**Kick-off: benchtop ductless filtering fume enclosure**

Teaching and quality labs without roof ducts need a place to handle small amounts of known solvents. We will build a benchtop enclosure that draws room air in past the user's arms, filters it and returns it to the room. Plan for 400 a year.

**Place.** It stands on a 750 mm deep bench, is at most 750 mm wide, and fits under a shelf 900 mm above the bench, even with its front fully open. Two people carry it, so 50 kg is the limit. It must not tip on a 10 degree slope.

**Air.** Mean inflow at the openings people work through is 0.4 to 0.6 m/s. Air stays in the filter medium for at least 0.1 s. Light and sound warn of lost inflow within 20 s.

**Use.** The work must be visible from the front and both sides. Apparatus up to 500 mm wide, 400 mm high and 15 kg goes in through the front. Opening the front takes 30 N at most. Cords and hoses up to 25 mm across enter at the rear. A 5 litre spill of water, bleach, ethanol or solvent stays inside. Other surfaces see vapour and are wiped with mild detergent. Rooms are at 15 to 35 °C.

**Power.** 115 V, 60 Hz, through a standard IEC C13 lead; under 100 W in all. One NEMA 5-15 socket serves a lamp of up to 15 W.

**Service.** Lab staff change the filter themselves, and the fan must stop when they open the unit.

**Maker.** Our sheet-metal shop builds it. There will be no moulds or hard press tools, and our press brake can't fold inward rims on all four sides of one pan.

**Design reasoning**

**Small openings make a small filter**

Inflow speed and time in the filter pull against each other, so the open area comes first. A full-width slot 200 mm high would be easy to work through. At 610 mm wide it is 0.122 m², and even 0.4 m/s needs 176 m³/h.

Two arm openings of 210 x 170 mm with 70 mm corners total 0.063 m². A fan giving 125 m³/h (0.0347 m³/s) draws 0.55 m/s through them. Counting the 11 mm gap over the sill and the gaps between the leaves, the open area is about 0.072 m² and the mean is 0.48 m/s. Both values lie in the band.

The carbon bed is 38 mm thick, over nine windows of 0.095 m² in all. That is 3.6 litres, and 3.6 / 34.7 = 0.10 s. The same bed behind the slot would give 0.07 s. The arm openings win.

**Filter overhead**

A filter housing behind the chamber would keep the unit low. It needs about 130 mm for cassette and fan, and would take the depth from 625 to 755 mm, past the bench. Overhead, the same 130 mm brings the height to 734 mm, which the shelf allows.

The housing is a steel pan whose floor is the chamber's ceiling. Air rises through a slotted grille, a fleece prefilter and the carbon into a backward-curved impeller, and leaves through slots in the lid. The fan sits after the carbon, so joints on the dirty side leak inward.

**Squeezing the gaskets by a fixed amount**

Air that slips past the carbon defeats the product. The cassette's own weight, about 38 N on 21,300 mm² of gasket, gives 1.8 kPa, far too little for closed-cell foam. Six screws therefore pull the fan deck down onto 60 mm posts, with the cassette between deck and ceiling. The posts set the squeeze: near them each gasket goes from 6 to 3.8 mm, or 37%, however hard the screws are turned, and somewhat less between them, where the deck bows. Two welded rails stiffen the ceiling beside the seat.

**A sash that folds before it lifts**

Large apparatus needs the whole front open. A single leaf from the top hinges to the sill is 498 mm long. Swung up to 28.6 degrees from upright, it reaches 527 + 498 x 0.88 = 965 mm and hits the shelf. A sliding sash needs similar height.

So the sash has two leaves. The lower one, with the arm openings, folds up onto the upper one, and both then swing through 141 degrees onto rubber bumpers on the control pod. The top stands at about 760 mm.

The closed sash leans 10 degrees and rests on the side panels' edges by gravity. Magnets hold each position, and the hand force follows from their levers:

- Shut catch, 15 N: 15 x 202 / 220 + 0.6 N of weight = 14 N.
- Lifting both leaves, 3 kg with their centre 134 mm from the hinges: 29.5 x 134 / 245 = 16 N.
- Lifted catch, 30 N at 171 mm: 5.1 N m against about 1.9 N m of weight. Its strike is screwed on, because adhesive would creep under a steady pull.

**Five litres on the floor**

A seamless tray would need a press tool or a mould. Instead the tray, sill, two kerbs and rear wall are folded from 1.2 mm steel and welded into one pan, sealed and epoxy powder coated. To the kerbs' top it holds 0.51 x 0.61 x 0.024 m, over 7 litres. The side panels stand outside the kerbs, so no panel joint has to hold liquid. The tray lies flat on the bench, and the apparatus weight goes straight down.

**Clear walls that can grow**

The side panels are 6 mm cast acrylic; the sash and front strip are 9.5 mm. A router cuts them without tooling. Over 20 K a 600 mm panel grows by about 0.8 mm, so its M6 screws pass through 8 mm holes.

**Sheet steel at 400 a year**

Laser cutting, bending and welding suit this number. Most sheet is 1.2 mm, mostly bent to one radius, with corner reliefs. The skirt that carries the sash and the bridge that carries the fan are 2.7 mm. Clinch nuts give threads in thin sheet.

The housing has folded rims on its two sides only. The brake can't fold the other two, so spot-welded ledges support the lid there. Cassette, deck and mains cover are galvanised and need no paint. The gaskets are cut with a steel-rule die.

**Mains and alarm away from the exhaust**

Inlet, fuse, outlet and 24 V supply sit on the housing's rear wall under their own cover, out of the air stream. Fan, lamp and electronics run on 24 V. A pin on the lid works a switch in that line, so lifting the lid stops the fan.

A pressure switch across the filter would hardly notice an open sash. The airflow sensor instead draws room air through a small hole in the front strip, as the arm openings do, and so reads both an open sash and a clogged filter.

Fan, lamp, supply, inlet, outlet, sensor, switches, hinges, magnets, carbon, prefilter, grommets and fasteners are bought.

**From the tray upward**

1. Weld and coat the pan; press in the grommets; fit the side panels.
2. Weld the skirt to the housing and coat both; fit lamp, mains parts and pod; lower the housing onto the rear wall, fit the nuts of its three studs and screw the skirt to the panels.
3. Raise the grille with its prefilter from inside, held by two thumb screws.
4. Screw on the front strip with the hinged sash.
5. Lay in the cassette, clamp the fan deck and close the lid.

**Check against the brief**

- Size: met. 660 mm wide and 625 mm deep shut, both within 750 mm; 734 mm high, about 760 mm with the sash folded and lifted, under the 900 mm shelf. Lifted without folding, it would hit the shelf; a stop against that must be added and isn't in the model yet.
- Mass: met, 41 kg of the 50 kg allowed.
- Tipping: met. Even a centre of mass at full height shifts only 734 x tan 10° = 129 mm, on a tray 597 mm deep, and the centre lies near the tray's middle.
- Inflow: 0.48 to 0.55 m/s worked out; to be tested with a real filter.
- Time in carbon: 0.10 s at 125 m³/h, counting only the bed over the windows. There is little margin, so it is to be tested with the inflow.
- Warning: the board has LEDs and a sounder; its delay is to be tested.
- View: met, with clear front and sides.
- Vapour and wiping: acrylic and paint stand mild detergent; acrylic in solvent vapour is open, as told below.
- Apparatus: met. The opening is about 590 mm wide and 490 mm high for 500 x 400 mm, and the floor rests on the bench, which bears the 15 kg.
- Hand force: 16 N at most without dampers and with the magnets at their rated pull; to be tested with dampers in the hinges.
- Cords and hoses: two grommets with 32 mm slits; passage of a 25 mm hose to be tested.
- Spill: met, over 7 litres for a spill of 5; the coating's resistance to each solvent is to be tested.
- Power: met. Fan 34 W, lamp 7 W and outlet 15 W, with losses, come to a little over 60 W, under the limit of 100 W. The C14 inlet takes the C13 lead.
- Filter change: met. Six lid screws, the fan's plug and six deck screws, and the fan stops.
- Room temperature: the parts are chosen for 15 to 35 °C; to be tested.

Three weak spots stay open until the buyer answers. Solvent splashes craze acrylic, and vapour may: which solvents will be used, so that we can test samples or choose another clear sheet? With the lower leaf up, inflow falls to about 0.24 m/s and the alarm sounds: will anyone work like that? Then fan and filter must grow. The alarm reads flow, not spent carbon, so staff must check the exhaust with a detector tube: is that enough, or must we add a gas sensor?

A fourth is a plain miss: nothing brakes the sash between its catches, so if the hand that lowers it slips, 3 kg swing down on the arms of whoever is loading apparatus. Before release its hinges need dampers that act only on the way down, and tests must show a harmless fall and a lift still under 30 N. Their torque is still to be worked out, against up to 29.5 x 0.134 = 4.0 N m of weight over 141 degrees, and so is their mounting, as the hinges' 6.4 mm knuckles have no room for them. Until then safe lowering is missed: the model doesn't have these dampers yet.

design.py (build123d, millimetres) builds the pieces and their assembly, and ends with product, the parts list, where each made piece names the folder of its shop programs. Its other words: bodies: what moves as one, the first standing still; joins: how the copies of a body hold; joints: a tree, each at 0 in the pose drawn; after: joints that move first; holds_by: the pair that keeps a setting, or hand, or load; stops: copies that meet at the end of a range; followers: pushed along until they touch; springs: their two ends; order: each copy with the way it comes from, and how far; show: about six seconds of the product at work; along: threaded on before the wire is fixed; carries: the load of its use; yearly: how many are made in a year; spec: the ratings, loads, sizes and flows of such a product; turn: leaves its place by turning; harnesses: wires and cables with their ends, holds and runs, cut to length. Part 1 of 3:

FILE: design.py
"""Benchtop ductless fume enclosure. The sash looks toward +x; the rear of the housing is x = 0."""
from math import atan2, asin, cos, degrees, radians, sin, tan

from build123d import *


# Sheet steel, 18, 14 and 12 gauge, bent round its own thickness
SHEET, DECK_T, HEAVY, BEND_R = 1.21, 1.9, 2.66, 1.2
BEND = SHEET + BEND_R  # outside radius
RELIEF, SEAM = 0.6, 0.5  # at folded corners; those of housing, tray and rear wall are welded shut, but drawn open
M3_HOLE, M4_HOLE, STUD_HOLE, STANDOFF_HOLE = 3.4, 4.5, 4, 4.2
CLINCH_HOLE = {3: 4.2, 4: 5.4, 6: 8.7}

# Chamber
HALF = 305  # to the inside of a side panel
CEILING = 600
FRONT_X, LEAN = 503, 10  # the front plane at the ceiling, and its slope
PANEL, PANEL_HOLE = 6, 8  # the holes let the acrylic grow
WALL_BACK, WALL_X, WALL_LIP = 7, 39, 9
WALL_SCREW_X, WALL_SCREW_Z = 24, (116, 308, 500)
WALL_STUD_X, WALL_STUD_Y = 22, (-120, 0, 120)  # they pilot the housing onto the rear wall, hold it and earth the wall
GROMMET_Y, GROMMET_Z, GROMMET_D, GROMMET_HOLE = 160, 116, 54, 45
SKIRT_H, SKIRT_FRONT, SKIRT_TAPER, SKIRT_HALF = 46, 38, 60, HALF - 0.2
SKIRT_SCREW_X, SKIRT_SCREW_Z = (92, 416), 575
PORT_AT, PORT_D = (254, 521), 10
TRAY_BACK, TRAY_FRONT, TRAY_RIM, TRAY_NOSE = 4, 601, 27, 15
RIM_PLAY, RIM_HOLE, RIM_WASHER = 1.2, 14, 1.6  # two washers pass through the rim, so the screw clamps only the panel
SILL_X, SILL_Z, SILL_R, SILL_RAMP = 586, 15, 15, 45
KERB_Z, KERB_TAB, DRAIN_D = 25, 12, 6  # kerbs, sill and rear wall make the tray a welded pan that holds 7 litres
CAP_D, CAP_H = 22, 10
CAP_WALL, CAP_GRIP, CAP_RELEASE = 0.9, 0.15, 40  # how far its nubs reach under the washer, and the slope of their backs
CUP_D, CUP_NECK, CUP_H = 20, 17, 3  # the washer under a cap; its screw takes 1 N m

# Sash, measured down the slope from the ceiling
LEAF, LEAF_GAP, LEAF_HOLE = 9.5, 2, 5
TOP_AXIS, MID_AXIS, LOWER_L, LOWER_W = 76, 336, 238, 660  # folded up, the lower leaf ends short of the top hinges' knuckles
AJAR = 7
STRIP_SCREW_Y, STRIP_SCREW_S = (-280, -140, 0, 140, 280), 22
ARM_Y, ARM_S, ARM_W, ARM_H, ARM_R = 155, 119, 210, 170, 70
TOP_HINGE_Y, MID_HINGE_Y = (-265, 265), (-130, 0, 130)
HINGE_W, HINGE_L, HINGE_T, HINGE_SCREW = 30, 29, 3.5, 20
TONGUE_W, KNUCKLE_R, KNUCKLE_PLAY = 14, 3.2, 0.3
PIN_D, TONGUE_BORE = 3, 3.25
MAGNET_S, MAGNET_W, MAGNET_H = 222, 25, 7  # it holds the folded leaf
DISC_D, DISC_H, DISC_Z = 10, 3, 3.5  # the neodymium disc is moulded into that case, under a skin of 0.5
CATCH_S, CATCH_L, CATCH_DEEP, CATCH_H, CATCH_PITCH = 538, 50, 26, 16, 32
POLE_L, UPPER_POLE_L, POLE_T, POLE_REACH = 6, 12, 1.5, 3  # steel poles of the 15 N and the 30 N catch
PACK_DEEP, PACK_H, PACK_PLAY, CATCH_WALL = 9, 9, 0.2, 1.7  # the ferrite between them bears on the catch's front wall
POLE_OUT, POLE_FLOAT = 0.5, 1  # the poles stand out to meet the strike, and float so that they lie flat on it
POLE_X = CATCH_DEEP / 2 + POLE_OUT
STRIKE_L, STRIKE_W, STRIKE_T = 40, 12, 1.2
LIFT_STRIKE_T, LIFT_STRIKE_PITCH = 2, 30  # the lifted sash hangs on this strike, so two M3 screws hold it
BRACKET_UP, BRACKET_L, BRACKET_W, BRACKET_FOOT = 94, 32, 46, 20  # on the pod, for the catch that holds the lifted sash

# Housing
HOUSING_L, HOUSING_W, HOUSING_H, HOUSING_RIM = 505, 650, 130, 25
FLOOR = CEILING + SHEET
TOP = CEILING + HOUSING_H
LID_T, LID_INSET, LID_SCREW_IN, LID_SCREW_Y, LEDGE_H = 1.52, 7, 16, 200, 15
LID_KEY = 20  # the side screws stand off the middle, so the lid fits one way only
SLOT_W, SLOT_PITCH, SLOT_ROWS = 5, 12, 37
INTAKE_L, INTAKE_PITCH = 70, 88
EXHAUST_X, EXHAUST_L, EXHAUST_PITCH = 390, 70, 80
POD_W, POD_H, POD_FOOT, POD_LEAN, POD_R, POD_LIP, POD_Z = 640, 119, 41, 10, 20, 18, 602
POD_SCREW_Y, POD_SCREW_IN = (-280, 0, 280), 11
WINDOW_W, WINDOW_H = 140, 76  # for the board's plugs
OUTLET_Y, OUTLET_Z, OUTLET_W, OUTLET_STUD = -260, 673, 45, (31.5, 24)
INLET_Y, INLET_Z, INLET_CUT, INLET_LUG = -110, 670, (27.5, 47.5), 20
ROCKER_AT, ROCKER_HEEL, ROCKER_TILT, TRUNNION_D, ROCKER_PLAY = (0, 14, 1), (8.2, -2), 9, 1.6, 0.1  # the inlet's switch, drawn off
STEM_L, PLUNGER_D, PLUNGER_L = 12, 2.5, 6.5  # a sprung plunger for each pole, measured to the centre of its nose
BLADE_L, BLADE_W, BLADE_T, BLADE_TILT, BLADE_PITCH = 16, 4, 0.8, 12, 7  # the contacts open by 3 mm
FULCRUM_DOWN, FULCRUM_R = 15, 0.4  # the blades tip on the middle terminals, this far under the rocker's axis
NOSE_REACH = (FULCRUM_DOWN * cos(radians(BLADE_TILT)) - BLADE_T - PLUNGER_D / 2) / cos(radians(ROCKER_TILT + BLADE_TILT))
COIL_D, COIL_WIRE, COIL_TURNS, COIL_RATE, COIL_FREE, COIL_L = 2.4, 0.3, 8, 1.1, 9.5, NOSE_REACH - PLUNGER_L  # the plungers' springs
SUPPLY_Y, SUPPLY_Z, SUPPLY_HOLES, TERMINALS_UP, TERMINAL_PITCH = 70, 665, (74, 62), 14.25, 9.5
EARTH_X, EARTH_Y = 28, (-150, -50, -210)  # for inlet, supply and outlet
FUSE_Y, FUSE_HOLE = -158, 13  # the outlet's own fuse
MAINS_Y, MAINS_W, MAINS_H, MAINS_DEEP, MAINS_FOOT, MAINS_PITCH = -85, 440, 111, 60, 20, 340  # the cover over all mains parts
BUSH_HOLE, BUSH_X, BUSH_Z, SENSOR_BUSH_X = 12, 31, 613, 489  # grommets for the 24 V wires and the sensor's lead
BUSH_SKIN, SENSOR_LEAD_D = 0.8, 2  # a pierced skin closes round that lead and keeps the exhaust air off the sensor
SWITCH_Y, SWITCH_T, SWITCH_OFF, SWITCH_HOLES = 165, 10.3, 10, [(-11.1, 5.15), (11.1, -5.15)]  # V3 microswitch under the lid
LEVER_ROOT, LEVER_TILT, LEVER_REACH, LID_PIN_L = (-11.5, 9.1), 1.2, 45, 16  # the lid's pin presses its lever to 1 mm short of the end
SENSOR_Y, SENSOR_PITCH, SENSOR_W, SENSOR_DUCT = -70, 36, 16, 8  # room air is drawn through it as through the sash opening
LAMP_X, LAMP_L, LAMP_D, LAMP_DROP = 435, 438, 26, 23  # T8 tube with G13 caps
HOLDER_T, HOLDER_CUT = 10, (20, 8)
REFLECTOR_T, REFLECTOR_L, REFLECTOR_W, REFLECTOR_WING, REFLECTOR_SCREW_Y = 0.61, 480, 60, 14, 150

# Filter and fan
FILTER_X, FILTER_L, FILTER_W, COVER_H, BED_H, WINDOW_RIB = 245, 280, 480, 15, 38, 8
PREFILTER_L, PREFILTER_W, PREFILTER_T, PREFILTER_PLAY = 260, 460, 12, 1.5
GRILLE_LIP, GRILLE_SCREWS = 32, [(-25, -252), (25, 252)]  # about the filter's middle
GLUE, BED_PLAY = 1.2, 0.4  # gaps that sealant fills
GASKET_W, GASKET_T, GASKET_SET = 15, 6, 3.8  # drawn free, and squeezed by about a third
OPEN_L, OPEN_W = FILTER_L - 2 * (GASKET_W + 5), FILTER_W - 2 * (GASKET_W + 5)  # within the gaskets
FILTER_Z = FLOOR + GASKET_SET
POST_H, POST_PITCH, END_POST_Y = 60, (310, 300), 246  # the posts limit the squeeze, and the end ones centre the cassette
RAIL_X, RAIL_L, RAIL_H = 139, 540, 25  # the rails keep the gasket's seat flat
FILTER_H = POST_H - 2 * GASKET_SET
DECK_Z = FLOOR + POST_H
DECK_L, DECK_W, DECK_H, DECK_EYE = 340, 530, 16, 134
RING_D, RING_T, RING_THROAT, RING_H, RING_PCD = 164, 1, 120, 7, 150
FAN_D, FAN_H, FAN_EYE, FAN_PCD, FAN_GAP = 175, 55, 128, 58, 4
BRIDGE_W, BRIDGE_SPAN, BRIDGE_FOOT, BRIDGE_SCREWS, TONGUE_L, TIE_X = 76, 210, 28, (50, 244), 112, (58, 102)
BRIDGE_WINDOW = (44, 30)  # the impeller blows through the legs
FAN_Z = DECK_Z + DECK_T + FAN_GAP + FAN_H

# Controls on the pod's face
BOARD_L, BOARD_W, BOARD_T, BOARD_UP, STANDOFF_H = 130, 64, 1.6, 55, 8
BOARD_HOLES = [(-59, -26), (59, -26), (59, 26), (-59, 26), (0, -26)]
KEYS = [(-40, -8), (0, -8), (40, -8)]  # fan, lamp, mute
LEDS = [(-40, 14), (-28, 14)]  # flow good, flow low
TRIMMERS = [(-20, -8), (-54, 4)]  # fan speed and alarm limit, set through holes in the face
SOUNDER_AT = (40, 14)
PLUGS = {"supply": (46, -23), "fan": (16, 25), "lamp": (-16, -23), "sensor": (-42, -23)}  # on the board's back
KEY_H, KEY_D, KEY_TRAVEL = 8.5, 6.8, 0.3  # nearly flush, so that a sleeve can't press them
BUMPER_Y, BUMPER_UP, BUMPER_D, BUMPER_TIP, BUMPER_H, BUMPER_R = 275, 15, 20, 15.5, 10, 3  # they stop the lifted sash

# Washers and wire holds
EYELET, TOOTHED_T, SPRING_T, NYLON_T = 0.8, 0.5, 0.8, 0.8  # a ring terminal lies under each earth nut
MOUNT_H = 5
MOUNTS = [(BUSH_X, 85, 90), (56, 222, 90), (110, 288, 0), (255, 288, 0), (400, 288, 0), (482, 225, 90), (482, 100, 90),  # 24 V wires: x, y, direction
          (452, -110, 90), (452, 110, 90)]  # lamp wires
FAN_MOUNT_AT, FAN_PLUG_AT = (-84, 685), [445, -65, 700]  # the fan's lead parts here when the deck comes out

LOW = (Align.CENTER, Align.CENTER, Align.MIN)
HIGH = (Align.CENTER, Align.CENTER, Align.MAX)
SIDES = (-1, 1)
UP, DOWN, FORE, AFT = (0, 0, 1), (0, 0, -1), (1, 0, 0), (-1, 0, 0)


def facing(point, way):
    return Plane(point, z_dir=way).location


def grid(x_pitch, y_pitch):
    return [(i * x_pitch / 2, j * y_pitch / 2) for i in SIDES for j in SIDES]


def front_x(z):
    return FRONT_X + (CEILING - z) * tan(radians(LEAN))


def swung(frame, angle):
    """The frame of a sash leaf that has swung outward on its hinges."""
    return frame * Pos(0, 0, AXIS_OUT) * Rot(-angle, 0, 0) * Pos(0, 0, -AXIS_OUT)


def lift_to_bumpers():
    """How far the folded sash swings until the lower leaf meets the bumpers' rounded rims."""
    slant = atan2((BUMPER_D - BUMPER_TIP) / 2, BUMPER_H)
    rim = BUMPER_TIP / 2 + BUMPER_R * (tan(slant) - 1 / cos(slant))
    reach = (CONTROLS * Pos(0, BUMPER_UP - BOARD_UP - rim, BUMPER_H - BUMPER_R)).position - (UPPER * Pos(0, 0, AXIS_OUT)).position
    return degrees(atan2(reach.X, -reach.Z) - asin((STRIKE_T + MAGNET_H + LEAF - HINGE_T + BUMPER_R) / reach.length)) - LEAN


# Frames: x runs across the enclosure, y up the face, z out of it
SLOPE = Plane((0, 0, 0), x_dir=(0, 1, 0), z_dir=(cos(radians(LEAN)), 0, sin(radians(LEAN))))
FRONT = Pos(FRONT_X, 0, CEILING) * SLOPE.location
AXIS_OUT = LEAF + HINGE_T
UPPER = FRONT * Pos(0, -TOP_AXIS, 0)
MIDDLE = FRONT * Pos(0, -MID_AXIS, 0)
LOWER = swung(MIDDLE, AJAR)
POD = Pos(HOUSING_L, 0, POD_Z)
POD_FACE = Plane((POD_FOOT, 0, 0), x_dir=(0, 1, 0), z_dir=(cos(radians(POD_LEAN)), 0, -sin(radians(POD_LEAN))))
CONTROLS = POD * POD_FACE.location * Pos(0, BOARD_UP, 0)
BOARD_TOP = CONTROLS * Pos(0, 0, -STANDOFF_H)
REAR = Plane((0, 0, 0), x_dir=(0, -1, 0), z_dir=AFT).location

FOLD = round(180 - AJAR - degrees((STRIKE_T + MAGNET_H - 2 * HINGE_T) / (MAGNET_S - STRIKE_W / 2)), 2)
LIFT = round(lift_to_bumpers(), 1)
RAISED = swung(swung(UPPER, LIFT) * Pos(0, TOP_AXIS - MID_AXIS), AJAR + FOLD)  # the lower leaf, folded and lifted
BRACKET_ROOT = (RAISED.inverse() * CONTROLS * Pos(0, BRACKET_UP - BOARD_UP)).position
BRACKET = RAISED * Plane(BRACKET_ROOT, x_dir=(0, 0, 1), z_dir=(0, 1, 0)).location
BRACKET_CATCH = -BRACKET_ROOT.Z - LIFT_STRIKE_T - CATCH_DEEP / 2
LIFT_STRIKE_S = round(-BRACKET_ROOT.Y - CATCH_H / 2, 1)
STRIKE_SCREWS = [(s * LIFT_STRIKE_PITCH / 2, -LIFT_STRIKE_S) for s in SIDES]
LEVER = Pos(LEVER_ROOT) * Rot(0, 0, LEVER_TILT)
LID_PIN = (HOUSING_L - SWITCH_OFF - SWITCH_T / 2, SWITCH_Y - LEVER_ROOT[0] - LEVER_REACH)
SWITCH_Z = TOP + LID_T - LID_PIN_L - (LEVER * Pos(LEVER_REACH + STUD_HOLE / 2, 0)).position.Y

WALL_SCREWS = [(WALL_SCREW_X, z) for z in WALL_SCREW_Z]
SKIRT_SCREWS = [(x, SKIRT_SCREW_Z) for x in SKIRT_SCREW_X]
SILL_SCREW = [(SILL_X, SILL_Z)]
CATCH = FRONT * Pos(HALF, -CATCH_S, -STRIKE_T - CATCH_DEEP / 2) * Rot(0, -90, 0)
CATCH_SCREWS = [(CATCH * Pos(0, s * CATCH_PITCH / 2)).position for s in SIDES]
LID_SCREWS = [*[(x, s * LID_SCREW_Y) for x in (LID_SCREW_IN, HOUSING_L - LID_SCREW_IN) for s in SIDES],
              *[(HOUSING_L / 2 + LID_KEY, s * (HOUSING_W / 2 - LID_SCREW_IN)) for s in SIDES]]
POD_SCREWS = [(y, z) for y in POD_SCREW_Y for z in (POD_SCREW_IN, POD_H - POD_SCREW_IN)]
POSTS = grid(*POST_PITCH) + [(0, s * END_POST_Y) for s in SIDES]  # about the filter's middle
INLET_SCREWS = [(INLET_Y + s * INLET_LUG, INLET_Z) for s in SIDES]
OUTLET_STUDS = [(OUTLET_Y - s * OUTLET_STUD[0], OUTLET_Z + s * OUTLET_STUD[1]) for s in SIDES]
SENSOR_STUDS = [(SENSOR_Y + s * SENSOR_PITCH / 2, -STRIP_SCREW_S) for s in SIDES]
SWITCH_SCREWS = [(SWITCH_Y - u, SWITCH_Z + v) for u, v in SWITCH_HOLES]
MAINS_X = BEND + MAINS_DEEP
MAINS_SCREWS = [(MAINS_X - MAINS_FOOT + 8, MAINS_Y + s * MAINS_PITCH / 2) for s in SIDES]
SUPPLY_SCREWS = [(SUPPLY_Y + y, SUPPLY_Z + z) for y, z in grid(*SUPPLY_HOLES)]
HOLDER_Y = (LAMP_L + HOLDER_T) / 2
RING_SCREWS = [(RING_PCD / 2 * cos(radians(a)), RING_PCD / 2 * sin(radians(a))) for a in (0, 120, 240)]
FAN_SCREWS = [(FAN_PCD / 2 * cos(radians(a)), FAN_PCD / 2 * sin(radians(a))) for a in (45, 135, 225, 315)]


def folded(points, radii=None, t=SHEET):
    """The section of a bent sheet, which lies to the left of the line through the points; radii are inside ones."""
    face = [Vector(p) for p in points]
    lefts = [Vector(a.Y - b.Y, b.X - a.X).normalized() for a, b in zip(face, face[1:])]
    back = [p + (a + b) * t / (1 + a.dot(b)) for p, a, b in zip(face, lefts[:1] + lefts, lefts + lefts[-1:])]
    with BuildSketch() as section:
        Polygon(*face, *back[::-1], align=None)
        for p, q, a, b, radius in zip(face[1:], back[1:], lefts, lefts[1:], radii or [round(t, 1)] * 4):
            outer, inner = (p, q) if a.cross(b).Z > 0 else (q, p)
            fillet(section.vertices().sort_by_distance(inner)[0], radius)
            fillet(section.vertices().sort_by_distance(outer)[0], radius + t)
    return section.sketch


def channel(width, height, lip=0, t=SHEET):
    right = [(width / 2, 0), (width / 2, height)] + [(width / 2 - lip, height)] * bool(lip)
    return folded([(-x, z) for x, z in reversed(right)] + right, t=t)


def pan(length, width, height, side_lip=0, t=SHEET):
    """A sheet with four walls folded up; the side walls close over the end walls."""
    bend = t + round(t, 1)
    foot = bend + RELIEF
    with BuildPart() as part:
        extrude(Plane.XZ * channel(length, height, t=t), width / 2 - bend, both=True)
        extrude(Plane.YZ * channel(width, height, side_lip, t), length / 2 - bend, both=True)
        with Locations((0, 0, foot)):
            with GridLocations(0, width - t, 1, 2):
                Box(length, t, height - foot * (2 if side_lip else 1), align=LOW)
            with GridLocations(length - t, 0, 2, 1):
                Box(t, width - 2 * (t + SEAM), height - foot, align=LOW)
    return part.part


def filter_windows():
    with BuildSketch() as windows:
        with GridLocations((OPEN_L + WINDOW_RIB) / 3, (OPEN_W + WINDOW_RIB) / 3, 3, 3):
            RectangleRounded((OPEN_L - 2 * WINDOW_RIB) / 3, (OPEN_W - 2 * WINDOW_RIB) / 3, 5)
    return windows.sketch


# ---------------------------------------------------------------- chamber
def make_tray():
    half, foot = HALF + PANEL + RIM_PLAY + SHEET, BEND + RELIEF
    with BuildPart() as tray:
        extrude(Plane.YZ.offset(TRAY_BACK + BEND) * channel(2 * half, TRAY_RIM), TRAY_FRONT - TRAY_BACK - BEND, dir=FORE)
        fillet(tray.edges().filter_by(Axis.Y).group_by(Axis.X)[-1].group_by(Axis.Z)[-1], TRAY_NOSE)
        extrude(Plane.XZ * folded([(TRAY_BACK, TRAY_RIM), (TRAY_BACK, 0), (WALL_X, 0)]), half - BEND, both=True)
        with Locations((TRAY_BACK + BEND, 0, foot)), GridLocations(0, 2 * half - SHEET, 1, 2):
            Box(2 * BEND, SHEET, TRAY_RIM - foot, align=LOW)
        with Locations((TRAY_BACK + SHEET / 2, 0, foot)):
            Box(SHEET, 2 * (half - SHEET - SEAM), TRAY_RIM - foot, align=LOW)
        with Locations(facing((SILL_X, 0, SILL_Z), (0, 1, 0))):
            Hole(RIM_HOLE / 2)
    return tray.part


def sill_line():
    """Front leg, nose and ramp of the sill, about the nose's centre."""
    foot, ramp = SHEET - SILL_Z, radians(SILL_RAMP)
    peak = (SILL_R, SILL_R * tan((radians(90) + ramp) / 2))
    toe = foot + SHEET * cos(ramp)
    return [(SILL_R, foot), peak, (SILL_R - (peak[1] - toe) / tan(ramp), toe)]


def make_sill():
    with BuildPart() as sill:
        extrude(Plane.XZ * folded(sill_line(), [SILL_R - SHEET]), HALF - SHEET, both=True)
    return sill.part


def make_right_kerb():
    """It runs from the sill's nose to the rear wall, where a tab covers the corner; the side panel stands between it and the tray's rim."""
    foot, peak, toe = sill_line()
    back, top = WALL_X - SILL_X, KERB_Z - SILL_Z
    with BuildPart() as kerb:
        with BuildSketch() as nose:
            Polygon(foot, peak, toe, (toe[0], foot[1]), align=None)
            fillet(nose.vertices().sort_by(Axis.Y)[-1], SILL_R)
            with Locations((0, top)):  # the sill stays open above the tray's rim
                Rectangle(4 * SILL_R, SILL_R, align=(Align.CENTER, Align.MIN), mode=Mode.SUBTRACT)
        extrude(amount=SHEET)
        extrude(Plane.XZ.offset(-top) * folded([(back, KERB_TAB), (back, 0), (0, 0)]), KERB_Z - SHEET, dir=(0, -1, 0))
        Hole(CLINCH_HOLE[6] / 2)
        with Locations((-SILL_R, foot[1])):  # drains the hollow of the sill
            Hole(DRAIN_D / 2)
    return kerb.part


def make_left_kerb():
    return mirror(make_right_kerb(), Plane.XY)


def make_rear_wall():
    middle = (CEILING + SHEET) / 2
    with BuildPart() as wall:
        with Locations(Pos(WALL_X, 0, middle) * Rot(0, -90, 0)):
            add(pan(CEILING - SHEET, 2 * HALF, WALL_X - WALL_BACK, side_lip=WALL_LIP))
        with Locations(*[facing((WALL_X, s * GROMMET_Y, GROMMET_Z), FORE) for s in SIDES]):
            Hole(GROMMET_HOLE / 2)
        with Locations(*[facing((x, 0, z), (0, 1, 0)) for x, z in WALL_SCREWS]):
            Hole(CLINCH_HOLE[6] / 2)
        with Locations(*[(WALL_STUD_X, y, CEILING) for y in WALL_STUD_Y]):
            Hole(2.5, SHEET)
    return wall.part


def side_panel(holes):
    foot, top = SHEET, CEILING - 0.5
    with BuildPart() as panel:
        with BuildSketch() as outline:
            Polygon((WALL_BACK, foot), (front_x(foot), foot), (front_x(top), top), (WALL_BACK, top), align=None)
            fillet(outline.vertices(), 2)
            for at, d in [(at, PANEL_HOLE) for at in WALL_SCREWS + SKIRT_SCREWS + SILL_SCREW] + holes:
                with Locations(at):
                    Circle(d / 2, mode=Mode.SUBTRACT)
        extrude(amount=PANEL)
    return panel.part


def make_left_panel():
    return side_panel([(PORT_AT, PORT_D)])  # the port takes an anemometer or sampling probe


def make_right_panel():
    return side_panel([((p.X, p.Z), LEAF_HOLE) for p in CATCH_SCREWS])


# ---------------------------------------------------------------- sash
def leaf(width, top, bottom, holes):
    """An acrylic leaf between two distances down the slope."""
    with BuildPart() as part:
        with BuildSketch():
            with Locations((0, -(top + bottom) / 2)):
                RectangleRounded(width, bottom - top, 3)
            with Locations(*[(y, -s) for y, s in holes]):
                Circle(LEAF_HOLE / 2, mode=Mode.SUBTRACT)
        extrude(amount=LEAF)
    return part.part


def make_front_strip():
    holes = [(y, STRIP_SCREW_S) for y in STRIP_SCREW_Y] + [(y, TOP_AXIS - HINGE_SCREW) for y in TOP_HINGE_Y]
    with BuildPart() as strip:
        add(leaf(2 * (HALF + PANEL), LEAF_GAP, TOP_AXIS - LEAF_GAP / 2, holes))
        with Locations((SENSOR_Y, -STRIP_SCREW_S)):
            Hole(PORT_D / 2)
    return strip.part


def make_upper_leaf():
    span = MID_AXIS - TOP_AXIS
    holes = [(y, HINGE_SCREW) for y in TOP_HINGE_Y] + [(y, span - HINGE_SCREW) for y in MID_HINGE_Y]
    return leaf(2 * (HALF + PANEL), LEAF_GAP / 2, span - LEAF_GAP / 2, holes)


def make_lower_leaf():
    with BuildPart() as lower:
        add(leaf(LOWER_W, LEAF_GAP / 2, LOWER_L, [(y, HINGE_SCREW) for y in MID_HINGE_Y] + [(0, MAGNET_S)]))
        with BuildSketch():
            with Locations(*[(s * ARM_Y, -ARM_S) for s in SIDES]):
                RectangleRounded(ARM_W, ARM_H, ARM_R)
            with Locations(*STRIKE_SCREWS):  # tapped M3
                Circle(1.5)
        extrude(amount=LEAF, mode=Mode.SUBTRACT)
    return lower.part


# ---------------------------------------------------------------- housing
def make_housing():
    windows = filter_windows()
    with BuildPart() as housing:
        with Locations((HOUSING_L / 2, 0, CEILING)):
            add(pan(HOUSING_L, HOUSING_W, HOUSING_H, HOUSING_RIM))
        with BuildSketch(Plane.XY.offset(CEILING)):  # the chamber's ceiling
            with Locations((FILTER_X, 0)):
                add(windows)
                with Locations(*POSTS):
                    Circle(M4_HOLE / 2)
                with Locations(*GRILLE_SCREWS):
                    Circle(CLINCH_HOLE[4] / 2)
            with Locations(*[(EARTH_X, y) for y in EARTH_Y], *[(WALL_STUD_X, y) for y in WALL_STUD_Y]):
                Circle(STUD_HOLE / 2)
            with Locations(*MAINS_SCREWS):
                Circle(2.5)
            with Locations((SENSOR_BUSH_X, SENSOR_Y)):
                Circle(BUSH_HOLE / 2)
            with Locations((LAMP_X, 0)):
                with GridLocations(0, 2 * HOLDER_Y, 1, 2):
                    Rectangle(*HOLDER_CUT)
                with GridLocations(0, 2 * REFLECTOR_SCREW_Y, 1, 2):
                    Circle(CLINCH_HOLE[4] / 2)
        extrude(amount=SHEET, mode=Mode.SUBTRACT)
        with BuildSketch(Plane.YZ):  # rear
            with Locations((FUSE_Y, INLET_Z)):
                Circle(FUSE_HOLE / 2)
                Rectangle(FUSE_HOLE - 1, FUSE_HOLE, mode=Mode.INTERSECT)
            with Locations((OUTLET_Y, OUTLET_Z)):
                Rectangle(OUTLET_W + 0.8, OUTLET_W + 0.8)
            with Locations((INLET_Y, INLET_Z)):
                RectangleRounded(*INLET_CUT, 1)
            with Locations(*INLET_SCREWS):
                Circle(CLINCH_HOLE[3] / 2)
            with Locations(*OUTLET_STUDS):
                Circle(STUD_HOLE / 2)
            with Locations(*SUPPLY_SCREWS):
                Circle(M3_HOLE / 2)
        extrude(amount=SHEET, mode=Mode.SUBTRACT)
        with BuildSketch(Plane.YZ.offset(HOUSING_L)):  # front, behind the pod
            with Locations((0, POD_Z + POD_H / 2)):
                RectangleRounded(WINDOW_W, WINDOW_H, 8)
            with Locations(*[(y, POD_Z + z) for y, z in POD_SCREWS]):
                Circle(2.5)
            with Locations(*SWITCH_SCREWS):
                Circle(STANDOFF_HOLE / 2)
        extrude(amount=-SHEET, mode=Mode.SUBTRACT)
        with Locations(*[(x, y, TOP) for x, y in LID_SCREWS[4:]]):
            Hole(CLINCH_HOLE[4] / 2, SHEET)
    return housing.part


def make_lid_ledge():
    # The rim of an end wall is spot-welded on, as the brake can't fold four rims on one pan
    with BuildPart() as ledge:
        extrude(Plane.XZ * folded([(HOUSING_RIM - SHEET, 0), (0, 0), (0, -LEDGE_H)]), HOUSING_W / 2 - HOUSING_RIM - 0.5, both=True)
        with Locations(*[(LID_SCREW_IN - SHEET, s * LID_SCREW_Y) for s in SIDES]):
            Hole(CLINCH_HOLE[4] / 2, SHEET)
        with Locations((HOUSING_L - SHEET - LID_PIN[0], -LID_PIN[1])):
            Hole(4, SHEET)
    return ledge.part


def make_mains_cover():
    """It walls inlet, fuse, outlet and supply off from the filter bay and the exhaust air."""
    with BuildPart() as cover:
        with Locations(Pos(MAINS_X, MAINS_Y, FLOOR + MAINS_H / 2) * Rot(0, -90, 0)):
            add(pan(MAINS_H, MAINS_W, MAINS_DEEP))
        with Locations((0, MAINS_Y, FLOOR)):  # the lower wall is only a foot
            Box(2 * (MAINS_X - MAINS_FOOT), MAINS_W - 2 * SHEET, SHEET, align=LOW, mode=Mode.SUBTRACT)
        with Locations(*[(x, y, FLOOR + SHEET) for x, y in MAINS_SCREWS]):
            Hole(CLINCH_HOLE[4] / 2, SHEET)
        with Locations(facing((BUSH_X, MAINS_Y + MAINS_W / 2, BUSH_Z), (0, 1, 0))):
            Hole(BUSH_HOLE / 2, SHEET)
    return cover.part


def make_filter_rail():
    with BuildPart() as rail:
        extrude(Plane.XZ * folded([(RAIL_X, RAIL_H), (RAIL_X, 0), (RAIL_X + RAIL_H + 5, 0)]), RAIL_L / 2, both=True)
        with Locations(*grid(*POST_PITCH)):
            Hole(6)  # the posts stand through it
    return rail.part


def make_skirt():
    """It carries the sash. Its origin is the middle of its top front edge."""
    bend = HEAVY + round(HEAVY, 1)
    back, head, foot = WALL_X + 0.5 - FRONT_X, *[SLOPE.from_local_coords((0, -s, -bend)) for s in (0, SKIRT_FRONT)]
    with BuildPart() as skirt:
        extrude(Plane((0, 0, 0), x_dir=(0, 1, 0), z_dir=SLOPE.y_dir) * channel(2 * SKIRT_HALF, 2 * bend, t=HEAVY), SKIRT_FRONT, dir=-SLOPE.y_dir)
        for side in SIDES:
            with BuildSketch(Plane.XZ.offset(side * (SKIRT_HALF - HEAVY / 2))):
                Polygon((head.X, head.Z), (head.X - 3, 0), (back, 0), (back, -SKIRT_H), (-SKIRT_TAPER, -SKIRT_H), (foot.X, foot.Z), align=None)
            extrude(amount=HEAVY / 2, both=True)
        with Locations(*[facing((x - FRONT_X, 0, z - CEILING), (0, 1, 0)) for x, z in SKIRT_SCREWS]):
            Hole(CLINCH_HOLE[6] / 2)
        with Locations(SLOPE):
            with Locations(*[(y, -STRIP_SCREW_S) for y in STRIP_SCREW_Y]):
                Hole(CLINCH_HOLE[4] / 2, HEAVY)
            with Locations(*SENSOR_STUDS):
                Hole(STUD_HOLE / 2, HEAVY)
            with Locations((SENSOR_Y, -STRIP_SCREW_S)):
                Hole(SENSOR_DUCT / 2, HEAVY)
    return skirt.part


def make_lid():
    with BuildPart() as lid:
        with BuildSketch():
            with Locations((HOUSING_L / 2, 0)):
                RectangleRounded(HOUSING_L - 2 * LID_INSET, HOUSING_W - 2 * LID_INSET, 3)
            with Locations((EXHAUST_X, 0)), GridLocations(EXHAUST_PITCH, SLOT_PITCH, 2, SLOT_ROWS):
                SlotOverall(EXHAUST_L, SLOT_W, mode=Mode.SUBTRACT)
            with Locations(*LID_SCREWS):
                Circle(2.75, mode=Mode.SUBTRACT)
            with Locations(LID_PIN):
                Circle(STUD_HOLE / 2, mode=Mode.SUBTRACT)
        extrude(amount=LID_T)
    return lid.part


POD_LINE = [(0, 0), (POD_FOOT, 0), (POD_FOOT + POD_H * tan(radians(POD_LEAN)), POD_H), (0, POD_H)]


def make_pod():
    with BuildPart() as pod:
        section = folded([(0, POD_LIP), *POD_LINE, (0, POD_H - POD_LIP)], [BEND_R, BEND_R, POD_R - SHEET, BEND_R])
        extrude(Plane.XZ * section, POD_W / 2 - SHEET, both=True)
        with Locations(*[facing((SHEET, y, z), FORE) for y, z in POD_SCREWS]):
            Hole(CLINCH_HOLE[4] / 2, SHEET)
        with BuildSketch(POD_FACE), Locations((0, BOARD_UP)):
            for places, d in ((BOARD_HOLES, STANDOFF_HOLE), (KEYS, KEY_D + 1), (LEDS + TRIMMERS, 6)):
                with Locations(*places):
                    Circle(d / 2)
            with Locations(SOUNDER_AT), PolarLocations(4, 6):
                Circle(1)
        extrude(amount=-SHEET, mode=Mode.SUBTRACT)
    return pod.part


def make_pod_end():
    with BuildPart() as end:
        with BuildSketch() as outline:
            Polygon(*POD_LINE, align=None)
            corners = outline.vertices().sort_by(Axis.X)
            fillet(corners[-1], POD_R)
            fillet(corners[:-1], BEND)
        extrude(amount=SHEET / 2, both=True)
    return end.part


def make_catch_bracket():
    """Its shelf stands square to the lifted sash; the slots let the catch be set against its strike."""
    lean = radians(360 - LEAN - LIFT - AJAR - FOLD - POD_LEAN)
    with BuildPart() as bracket:
        section = folded([(BRACKET_L, 0), (0, 0), (BRACKET_FOOT * sin(lean), -BRACKET_FOOT * cos(lean))], t=DECK_T)
        extrude(Plane.XZ * section, BRACKET_W / 2, both=True)
        fillet(bracket.edges().filter_by(Axis.Z).group_by(Axis.X)[-1], 3)
        with BuildSketch(), Locations((BRACKET_CATCH, 0)), GridLocations(0, CATCH_PITCH, 1, 2):
            SlotCenterToCenter(4, M4_HOLE)
        extrude(amount=-DECK_T, mode=Mode.SUBTRACT)
    return bracket.part


def make_reflector():
    half, wing = REFLECTOR_W / 2, REFLECTOR_WING
    with BuildPart() as reflector:
        section = folded([(half + wing, -wing), (half, 0), (-half, 0), (-half - wing, -wing)], [BEND_R] * 2, REFLECTOR_T)
        extrude(Plane.XZ * section, REFLECTOR_L / 2, both=True)
        with BuildSketch():
            with GridLocations(0, 2 * HOLDER_Y, 1, 2):
                Rectangle(HOLDER_CUT[0] + 2, HOLDER_CUT[1] + 1)
            with GridLocations(0, 2 * REFLECTOR_SCREW_Y, 1, 2):
                Circle(2.5)
        extrude(amount=-REFLECTOR_T, mode=Mode.SUBTRACT)
    return reflector.part


def make_control_board():
    with BuildPart() as board:
        with BuildSketch():
            RectangleRounded(BOARD_L, BOARD_W, 2)
            with Locations(*BOARD_HOLES):
                Circle(1.6, mode=Mode.SUBTRACT)
        extrude(amount=BOARD_T)
    return board.part


# ---------------------------------------------------------------- filter and fan
TRAY_L, TRAY_W = FILTER_L - 2 * (SHEET + GLUE), FILTER_W - 2 * (SHEET + GLUE)  # the filter tray, inside its cover


def make_filter_tray():
    with BuildPart() as tray:
        add(pan(TRAY_L, TRAY_W, FILTER_H - SHEET))
        extrude(filter_windows(), SHEET, mode=Mode.SUBTRACT)
    return tray.part


def make_filter_cover():
    with BuildPart() as cover:
        add(pan(FILTER_L, FILTER_W, COVER_H))
        with BuildSketch():
            RectangleRounded(OPEN_L, OPEN_W, 5)
        extrude(amount=SHEET, mode=Mode.SUBTRACT)
    return cover.part


def make_filter_gasket():
    with BuildPart() as gasket:
        with BuildSketch():
            RectangleRounded(OPEN_L + 2 * GASKET_W, OPEN_W + 2 * GASKET_W, 8)
            RectangleRounded(OPEN_L, OPEN_W, 5, mode=Mode.SUBTRACT)
        extrude(amount=GASKET_T / 2, both=True)
    return gasket.part


def make_intake_grille():
    """The slotted ceiling. It carries the prefilter, and comes down into the chamber when its two thumb screws are out."""
    margin = 2 * (PREFILTER_PLAY + SHEET)
    with BuildPart() as grille:
        add(pan(PREFILTER_L + margin, PREFILTER_W + margin, PREFILTER_T, side_lip=-GRILLE_LIP))
        corners = grille.edges().filter_by(Axis.Z).group_by(Axis.Y)
        fillet(corners[0] + corners[-1], 5)
        with BuildSketch(), GridLocations(INTAKE_PITCH, SLOT_PITCH, 3, SLOT_ROWS):
            SlotOverall(INTAKE_L, SLOT_W)
        extrude(amount=SHEET, mode=Mode.SUBTRACT)
        with Locations(*GRILLE_SCREWS):
            Hole(3)
        with Locations(*POSTS[4:]):
            Hole(5)  # the heads of the end posts' screws guide it
    return grille.part


def make_fan_deck():
    with BuildPart() as deck:
        add(pan(DECK_L, DECK_W, DECK_H, t=DECK_T))
        Hole(DECK_EYE / 2)
        with Locations(*POSTS):
            Hole(2.5)
        with Locations(*RING_SCREWS, *grid(*BRIDGE_SCREWS)):
            Hole(CLINCH_HOLE[4] / 2)
    return deck.part


def make_fan_bridge():
    """The fan hangs under it, and it is stiff enough not to ring; the tongue carries the fan's lead over the impeller."""
    leg, toe, drop = BRIDGE_SPAN / 2, BRIDGE_SPAN / 2 + BRIDGE_FOOT, -FAN_H - FAN_GAP
    with BuildPart() as bridge:
        line = [(-toe, drop), (-leg, drop), (-leg, 0), (leg, 0), (leg, drop), (toe, drop)]
        extrude(Plane.YZ * folded(line, t=HEAVY), BRIDGE_W / 2, both=True)
        with BuildSketch():
            RectangleRounded(TONGUE_L, 24, 4, align=(Align.MIN, Align.CENTER))
        extrude(amount=HEAVY)
        with BuildSketch(), Locations(*[(x, 0) for x in TIE_X]), GridLocations(0, 8, 1, 2):
            SlotOverall(6, 3)
        extrude(amount=HEAVY, mode=Mode.SUBTRACT)
        with BuildSketch(Plane.XZ), Locations((0, drop / 2)):
            RectangleRounded(*BRIDGE_WINDOW, 5)
        extrude(amount=toe, both=True, mode=Mode.SUBTRACT)
        with Locations(*FAN_SCREWS):
            Hole(M4_HOLE / 2)
        with Locations(*grid(*BRIDGE_SCREWS)):
            Hole(2.5)
    return bridge.part


# ---------------------------------------------------------------- bought units
def hinge_leaf(knuckles, bore):
    """The pin lies along x, level with the plate's face; knuckles are (middle, width)."""
    with BuildPart() as hinge:
        with BuildSketch():
            with Locations((0, (HINGE_L + HINGE_T + 0.5) / 2)):
                RectangleRounded(HINGE_W, HINGE_L - HINGE_T - 0.5, 1.5)
            for x, width in knuckles:
                with Locations((x, HINGE_T)):
                    Rectangle(width, 2 * HINGE_T)
        extrude(amount=HINGE_T)
        for x, width in knuckles:
            with Locations(facing((x, 0, HINGE_T), FORE)):
                Cylinder(KNUCKLE_R, width)
                Cylinder(bore / 2, width, mode=Mode.SUBTRACT)
        with Locations((0, HINGE_SCREW, HINGE_T)):
            CounterSinkHole(M4_HOLE / 2, 4.55, counter_sink_angle=90)
    return hinge.part


def make_hinge_fork():
    width = (HINGE_W - TONGUE_W) / 2 - KNUCKLE_PLAY
    return hinge_leaf([(s * (HINGE_W - width) / 2, width) for s in SIDES], PIN_D)


def make_hinge_tongue():
    return hinge_leaf([(0, TONGUE_W)], TONGUE_BORE)


def make_cap_washer():
    rim, step = CUP_D / 2, CUP_H / 2
    with BuildPart() as washer:
        with BuildSketch(Plane.XZ):
            Polygon((3.3, 0), (CUP_NECK / 2, 0), (CUP_NECK / 2, step), (rim, step), (rim, step + 0.4), (rim - 0.3, CUP_H), (3.3, CUP_H), align=None)
        revolve(axis=Axis.Z)
    return washer.part


def make_screw_cap():
    """Three nubs snap under the rim of the cap washer, as the thin skirt bends between them."""
    bore, crest = CAP_D / 2 - CAP_WALL, CUP_D / 2 - CAP_GRIP
    back = [(r, CUP_H / 2 + (r - CUP_D / 2) / tan(radians(CAP_RELEASE))) for r in (bore + 0.1, crest)]
    with BuildPart() as cap:
        Cylinder(CAP_D / 2, CAP_H, align=LOW)
        fillet(cap.edges().group_by(Axis.Z)[-1], 2.5)
        offset(amount=-CAP_WALL, openings=cap.faces().sort_by(Axis.Z)[0])
        for angle in (52, 172, 292):
            with BuildSketch(Plane.XZ.rotated((0, 0, angle))):
                Polygon((bore + 0.1, 0), *back, (crest, 1.2), align=None)
            revolve(axis=Axis.Z, revolution_arc=16)
        with Locations((CAP_D / 2, 0)):  # pry notch
            Box(4, 4, 1, align=LOW, mode=Mode.SUBTRACT)
    return cap.part


def make_prefilter():
    with BuildPart() as pad:  # porous, but drawn solid
        Box(PREFILTER_L, PREFILTER_W, PREFILTER_T, align=HIGH)
    return pad.part


def make_carbon_bed():
    with BuildPart() as bed:  # porous, but drawn solid
        Box(TRAY_L - 2 * (SHEET + BED_PLAY), TRAY_W - 2 * (SHEET + BED_PLAY), BED_H, align=LOW)
        chamfer(bed.edges(), 2)
    return bed.part


def make_fan_motor():
    with BuildPart() as motor:
        Cylinder(36, 11, align=HIGH)
        Cylinder(20, 32, align=HIGH)
        with Locations(*FAN_SCREWS):
            Hole(2, 10)
    return motor.part


def make_impeller():
    r, eye = FAN_D / 2, FAN_EYE / 2
    with BuildPart() as impeller:
        with BuildSketch(Plane.XZ):  # back plate with the rotor's bell, and shroud
            Polygon((20.1, -12), (20.1, -32), (0, -32), (0, -36), (28, -36), (32, -14), (r, -14), (r, -12), align=None)
            Polygon((r, -48), (eye + 3, -50), (eye, -52), (eye, -FAN_H), (eye + 2, -FAN_H), (eye + 4, -52), (r, -50), align=None)
        revolve(axis=Axis.Z)
        with BuildSketch(Plane.XY.offset(-14)) as blade:
            SlotArc(RadiusArc((58, 0), (66, -54), 70), 2)
        for angle in range(7):
            extrude(blade.sketch.rotate(Axis.Z, angle * 360 / 7), -36)
    return impeller.part


def make_inlet_ring():
    with BuildPart() as ring:
        add(revolve(Plane.XZ * folded([(RING_THROAT / 2, RING_H), (RING_THROAT / 2, 0), (RING_D / 2, 0)], [5], RING_T), Axis.Z, mode=Mode.PRIVATE))
        with Locations(*RING_SCREWS):
            Hole(M4_HOLE / 2)
    return ring.part


def make_lamp():
    with BuildPart() as lamp:
        Cylinder(LAMP_D / 2, LAMP_L - 0.6, rotation=(90, 0, 0))
        with GridLocations(12.7, 0, 2, 1):  # G13 pins
            Cylinder(1.2, LAMP_L + 13, rotation=(90, 0, 0))
    return lamp.part


def make_lamp_holder():
    """G13: the pins go up the slot, and a quarter turn sets them on the contacts. The lamp lies toward -y."""
    neck, barb = HOLDER_CUT[0] / 2 - 0.1, REFLECTOR_T + SHEET
    with BuildPart() as holder:
        with BuildSketch(Plane.XZ):
            with Locations((0, -LAMP_DROP)):
                Circle(LAMP_D / 2)
                Rectangle(LAMP_D, LAMP_DROP, align=(Align.CENTER, Align.MIN))
        extrude(amount=HOLDER_T / 2, both=True)
        with BuildSketch(Plane.XZ):
            Polygon((0, 0), (neck, 0), (neck, barb), (neck + 0.6, barb), (neck - 1, 9), (0, 9), align=None)
            mirror(about=Plane.YZ)
        extrude(amount=HOLDER_CUT[1] / 2 - 0.1, both=True)
        with BuildSketch(Plane.XZ.offset(HOLDER_T / 2)), Locations((0, -LAMP_DROP)):
            Circle(7.55)
            Rectangle(3, LAMP_D, align=(Align.CENTER, Align.MAX))
        extrude(amount=-8, mode=Mode.SUBTRACT)
    return holder.part


def make_outlet():
    """NEMA 5-15R, earth upward, in a 45 mm module with its carrier."""
    with BuildPart() as outlet:
        with Locations((0, 0, 1)):
            Box(OUTLET_W, OUTLET_W, 27, align=HIGH)
        with BuildSketch(Plane.XY.offset(-SHEET)):
            RectangleRounded(2 * OUTLET_STUD[0] + 14, 2 * OUTLET_STUD[1] + 14, 4)
            with Locations(OUTLET_STUD, (-OUTLET_STUD[0], -OUTLET_STUD[1])):
                Circle(M4_HOLE / 2, mode=Mode.SUBTRACT)
        extrude(amount=-3)
        with BuildSketch(Plane.XY.offset(1)):
            for x, height in ((-6.35, 7), (6.35, 8.6)):
                with Locations((x, -5)):
                    Rectangle(2.2, height)
            with Locations((0, 6.9)):
                Circle(2.7)
                Rectangle(5.4, 2.7, align=(Align.CENTER, Align.MIN))
        extrude(amount=-20, mode=Mode.SUBTRACT)
    return outlet.part

def make_inlet():
    """IEC 60320 C14 with its fuse drawer and rocker switch."""
    w, h = INLET_CUT
    well, dip = -Vector(ROCKER_HEEL).rotate(Axis.Z, -ROCKER_TILT).Y, BLADE_L / 2 * sin(radians(BLADE_TILT))
    with BuildPart() as inlet:
        with BuildSketch():
            RectangleRounded(w + 3.5, h + 4, 2)
            SlotCenterToCenter(2 * INLET_LUG, 10)
        extrude(amount=3)
        with Locations((0, 0, 3)), GridLocations(2 * INLET_LUG, 0, 2, 1):
            CounterSinkHole(M3_HOLE / 2, 3.4, counter_sink_angle=90)
        with BuildSketch():
            RectangleRounded(w - 0.4, h - 0.4, 2)
        extrude(amount=-24)
        with BuildSketch(Plane.XY.offset(3)), Locations((0, -13.5)):
            Polygon((-12.3, -8.3), (12.3, -8.3), (12.3, 3.3), (7.3, 8.3), (-7.3, 8.3), (-12.3, 3.3), align=None)
        extrude(amount=-16.5, mode=Mode.SUBTRACT)
        for x, y, length in ((-7, -2, 12), (7, -2, 12), (0, 2, 15)):  # the earth pin leads
            with Locations((x, y - 13.5, -13.5)):
                Box(2, 4, length, align=LOW)
        with BuildSketch(Plane.XY.offset(3)):  # fuse drawer
            Rectangle(24, 8)
            Rectangle(23, 7, mode=Mode.SUBTRACT)
        extrude(amount=-1.5, mode=Mode.SUBTRACT)
        with Locations(ROCKER_AT):
            Box(19.2, 13, 2 * well, mode=Mode.SUBTRACT)  # the rocker's heels stop on this floor
            Box(9, 13, 2 * (STEM_L + 1), mode=Mode.SUBTRACT)
            Cylinder((TRUNNION_D + ROCKER_PLAY) / 2, 16, rotation=(90, 0, 0), mode=Mode.SUBTRACT)
            with Locations((0, 0, -FULCRUM_DOWN)), GridLocations(0, BLADE_PITCH, 1, 2):  # a chamber for each blade
                Box(BLADE_L + 1, BLADE_W + 0.2, FULCRUM_DOWN, align=LOW, mode=Mode.SUBTRACT)
                Box(BLADE_L + 1, BLADE_W + 0.2, dip, align=HIGH, mode=Mode.SUBTRACT)
                # The fulcrum, and the fixed contact in the floor at -x, are drawn as one with the body
                Box(2 * FULCRUM_R, BLADE_W, dip, align=HIGH)
                Cylinder(FULCRUM_R, BLADE_W, rotation=(90, 0, 0))
        with Locations((0, 14, -24), (0, 2, -24), (0, -14, -24)):  # switched L and N, and earth; the links from fuse to switch are left off
            Box(4.8, 0.8, 8, align=HIGH)
    return inlet.part


def make_rocker():
    heel_x, heel_z = ROCKER_HEEL
    with BuildPart() as rocker:
        with BuildSketch(Plane.XZ):
            Polygon((-8.8, 4.2), (0, 2.8), (8.8, 4.2), (heel_x, heel_z), (-heel_x, heel_z), align=None)
        extrude(amount=6.3, both=True)
        Cylinder(TRUNNION_D / 2, 15, rotation=(90, 0, 0))
        Box(PLUNGER_D + 2, BLADE_PITCH + PLUNGER_D + 2, STEM_L, align=HIGH)
        with GridLocations(0, BLADE_PITCH, 1, 2):
            Cylinder((PLUNGER_D + ROCKER_PLAY) / 2, STEM_L, align=HIGH, mode=Mode.SUBTRACT)
    return rocker.part


def make_rocker_plunger():
    with BuildPart() as plunger:
        Cylinder(PLUNGER_D / 2, PLUNGER_L, align=LOW)
        Sphere(PLUNGER_D / 2)
    return plunger.part


def make_contact_blade():
    """A see-saw with a groove for its fulcrum; it tips over with a click as the plunger passes the middle."""
    with BuildPart() as blade:
        Box(BLADE_L, BLADE_W, BLADE_T, align=LOW)
        Cylinder(FULCRUM_R, BLADE_W, rotation=(90, 0, 0), mode=Mode.SUBTRACT)
    return blade.part


def make_fuse_holder():
    neck = FUSE_HOLE / 2 - 0.1
    with BuildPart() as holder:
        with BuildSketch(Plane.XZ):
            Polygon((0, 0), (0, -24), (neck, -24), (neck, -6), (neck + 0.6, -SHEET), (neck, -SHEET), (neck, 0), align=None)
        revolve(axis=Axis.Z)
        Box(2 * neck - 1, 20, 24, align=HIGH, mode=Mode.INTERSECT)  # two flats keep it from turning
        Cylinder(8, 2, align=LOW)
        Cylinder(5.5, 5, align=LOW)
        with Locations((0, 0, 5)):
            Box(11, 1.2, 3, mode=Mode.SUBTRACT)
        with Locations((0, -4, -24), (0, 4, -24)):
            Box(4.8, 0.8, 8, align=HIGH)
    return holder.part


def make_lid_switch():
    with BuildPart() as switch:
        Box(27.8, 15.9, SWITCH_T, align=LOW)
        fillet(switch.edges().filter_by(Axis.Z), 1)
        with Locations(*SWITCH_HOLES):
            Hole(1.55)
        with Locations((17.9, -4.5, SWITCH_T / 2), (17.9, 2.5, SWITCH_T / 2)):
            Box(8, 0.5, 4.8)
    return switch.part


def make_switch_lever():
    with BuildPart() as lever:
        with BuildSketch():
            Polygon((0, 0), (0, -1.15), (0.5, -1.15), (0.5, -0.5), (50, -0.5), (50, 0), align=None)
        extrude(amount=2.2, both=True)
    return lever.part


def make_supply():
    """The terminals look toward -x."""
    with BuildPart() as supply:
        Box(99, 82, 30, align=LOW)
        with Locations((-41, 0, 17)):
            Box(17, 82, 13, align=LOW, mode=Mode.SUBTRACT)
            with Locations((0, TERMINALS_UP)), GridLocations(0, TERMINAL_PITCH, 1, 6):
                Box(17, 1.5, 8, align=LOW)  # the clear cover over them is left off
        with Locations((8, 0, 30)), GridLocations(12, 12, 6, 6):
            Hole(3, 1)
        with Locations(*grid(*SUPPLY_HOLES)):
            Cylinder(1.5, 4.5, align=LOW, mode=Mode.SUBTRACT)  # a screw may enter 2 mm
    return supply.part


def make_airflow_sensor():
    with BuildPart() as sensor:
        with BuildSketch():
            SlotCenterToCenter(SENSOR_PITCH, 12)
        extrude(amount=3)
        with GridLocations(SENSOR_PITCH, 0, 2, 1):
            Hole(M4_HOLE / 2)
        Box(SENSOR_W, SENSOR_W, SENSOR_W, align=LOW)
        Hole(SENSOR_DUCT / 2)
    return sensor.part


def make_key_body():
    with BuildPart() as body:
        Box(12, 12, 3.5, align=LOW)
        with Locations((0, 0, 3.5)):
            Hole(KEY_D / 2 + 0.1, 0.8 + KEY_TRAVEL)
    return body.part


def make_key_button():
    with BuildPart() as button:
        with Locations((0, 0, KEY_H)):
            Cylinder(KEY_D / 2, KEY_H - 2.7, align=HIGH)
    return button.part


def make_grommet():
    rim, neck, web = GROMMET_D / 2, GROMMET_HOLE / 2, SHEET / 2
    with BuildPart() as grommet:
        with BuildSketch(Plane.XZ) as section:
            Polygon((0, -0.5), (17, -0.5), (18, -4), (neck - 1, -4), (neck + 1.5, -web), (neck, -web), (neck, web), (rim, web),
                    (rim, 5), (18, 5), (17, 0.5), (0, 0.5), align=None)
            fillet(section.vertices().group_by(Axis.Y)[-1], 2)
        revolve(axis=Axis.Z)
        with PolarLocations(0, 3):  # the slit skin closes round a cord
            Box(32, 0.4, 1, mode=Mode.SUBTRACT)
    return grommet.part


def make_wire_grommet():
    with BuildPart() as grommet:
        Cylinder(BUSH_HOLE / 2 + 2, SHEET + 4)
        fillet(grommet.edges().filter_by(GeomType.CIRCLE), 0.8)
        Cylinder(BUSH_HOLE, SHEET, mode=Mode.SUBTRACT)
        Cylinder(BUSH_HOLE / 2, SHEET)
        Hole(4)
    return grommet.part


def make_sensor_grommet():
    with BuildPart() as grommet:
        add(make_wire_grommet())
        Cylinder(BUSH_HOLE / 2, BUSH_SKIN)
        Hole(SENSOR_LEAD_D / 2)
    return grommet.part


def catch_housing(pole_length):
    """The strike lies toward +x."""
    wall, width = POLE_X - POLE_REACH, pole_length + 2 * PACK_PLAY
    with BuildPart() as catch:
        with Locations((wall + CATCH_WALL, 0)):
            Box(CATCH_DEEP, CATCH_L, CATCH_H, align=(Align.MAX, Align.CENTER, Align.MIN))
        fillet(catch.edges().filter_by(Axis.Z), 2)
        with GridLocations(0, CATCH_PITCH, 1, 2):
            Cylinder(2, 12, align=LOW, mode=Mode.SUBTRACT)
        with Locations(Pos(wall, 0, CATCH_H / 2) * Plane.YZ.location):
            Box(width, PACK_H + 2 * PACK_PLAY, PACK_DEEP + POLE_FLOAT, align=HIGH, mode=Mode.SUBTRACT)
            with GridLocations(0, PACK_H - POLE_T, 1, 2):
                Box(width, POLE_T + 2 * PACK_PLAY, CATCH_WALL, align=LOW, mode=Mode.SUBTRACT)
    return catch.part


def catch_magnet(pole_length):
    """A ferrite block between two steel poles, whose faces lie at z = 0."""
    with BuildPart() as magnet:
        Box(pole_length, PACK_H, POLE_REACH + PACK_DEEP, align=HIGH)
        Box(pole_length, PACK_H - 2 * POLE_T, POLE_REACH, align=HIGH, mode=Mode.SUBTRACT)
    return magnet.part


def make_strike():
    with BuildPart() as strike:
        Box(STRIKE_L, STRIKE_W, STRIKE_T, align=HIGH)
    return strike.part


def make_lift_strike():
    with BuildPart() as strike:
        Box(STRIKE_L, STRIKE_W, LIFT_STRIKE_T, align=LOW)
        fillet(strike.edges().filter_by(Axis.Z), 2)
        with Locations((0, 0, LIFT_STRIKE_T)), GridLocations(LIFT_STRIKE_PITCH, 0, 2, 1):
            CounterSinkHole(M3_HOLE / 2, 3.4, counter_sink_angle=90)
    return strike.part


def make_fold_magnet():
    with BuildPart() as magnet:
        Box(MAGNET_W, MAGNET_W, MAGNET_H, align=LOW)
        fillet(magnet.edges().filter_by(Axis.Z), 3)
        Cylinder(2, 16, align=HIGH)
        with Locations((0, 0, DISC_Z)):
            Cylinder(DISC_D / 2, DISC_H, align=LOW, mode=Mode.SUBTRACT)
            Cylinder(1.5, MAGNET_H, align=LOW, mode=Mode.SUBTRACT)  # left by the pin that holds the disc in the mould
    return magnet.part


def make_bumper():
    with BuildPart() as bumper:
        Cone(BUMPER_D / 2, BUMPER_TIP / 2, BUMPER_H, align=LOW)
        fillet(bumper.edges().group_by(Axis.Z)[-1], BUMPER_R)
    return bumper.part


def make_tie_mount():
    with BuildPart() as mount:
        Box(19, 19, 1.5, align=LOW)
        Box(9, 7, MOUNT_H, align=LOW)
        with Locations((0, 0, 1.5)):
            Box(4.5, 7, 2, align=LOW, mode=Mode.SUBTRACT)
    return mount.part


# ---------------------------------------------------------------- fasteners
def sleeve(outside, height, bore=0):
    with BuildPart() as part:
        Cylinder(outside / 2, height, align=LOW)
        if bore:
            Hole(bore / 2)
    return part.part


def make_nut():
    with BuildPart() as nut:
        with BuildSketch():
            RegularPolygon(3.5, 6, major_radius=False)
            Circle(2, mode=Mode.SUBTRACT)
        extrude(amount=3.2)
    return nut.part


def make_toothed_washer():
    with BuildPart() as washer:
        add(sleeve(8, TOOTHED_T, 4.3))
        with PolarLocations(4, 11):
            Box(2, 0.3, 2, mode=Mode.SUBTRACT)
    return washer.part
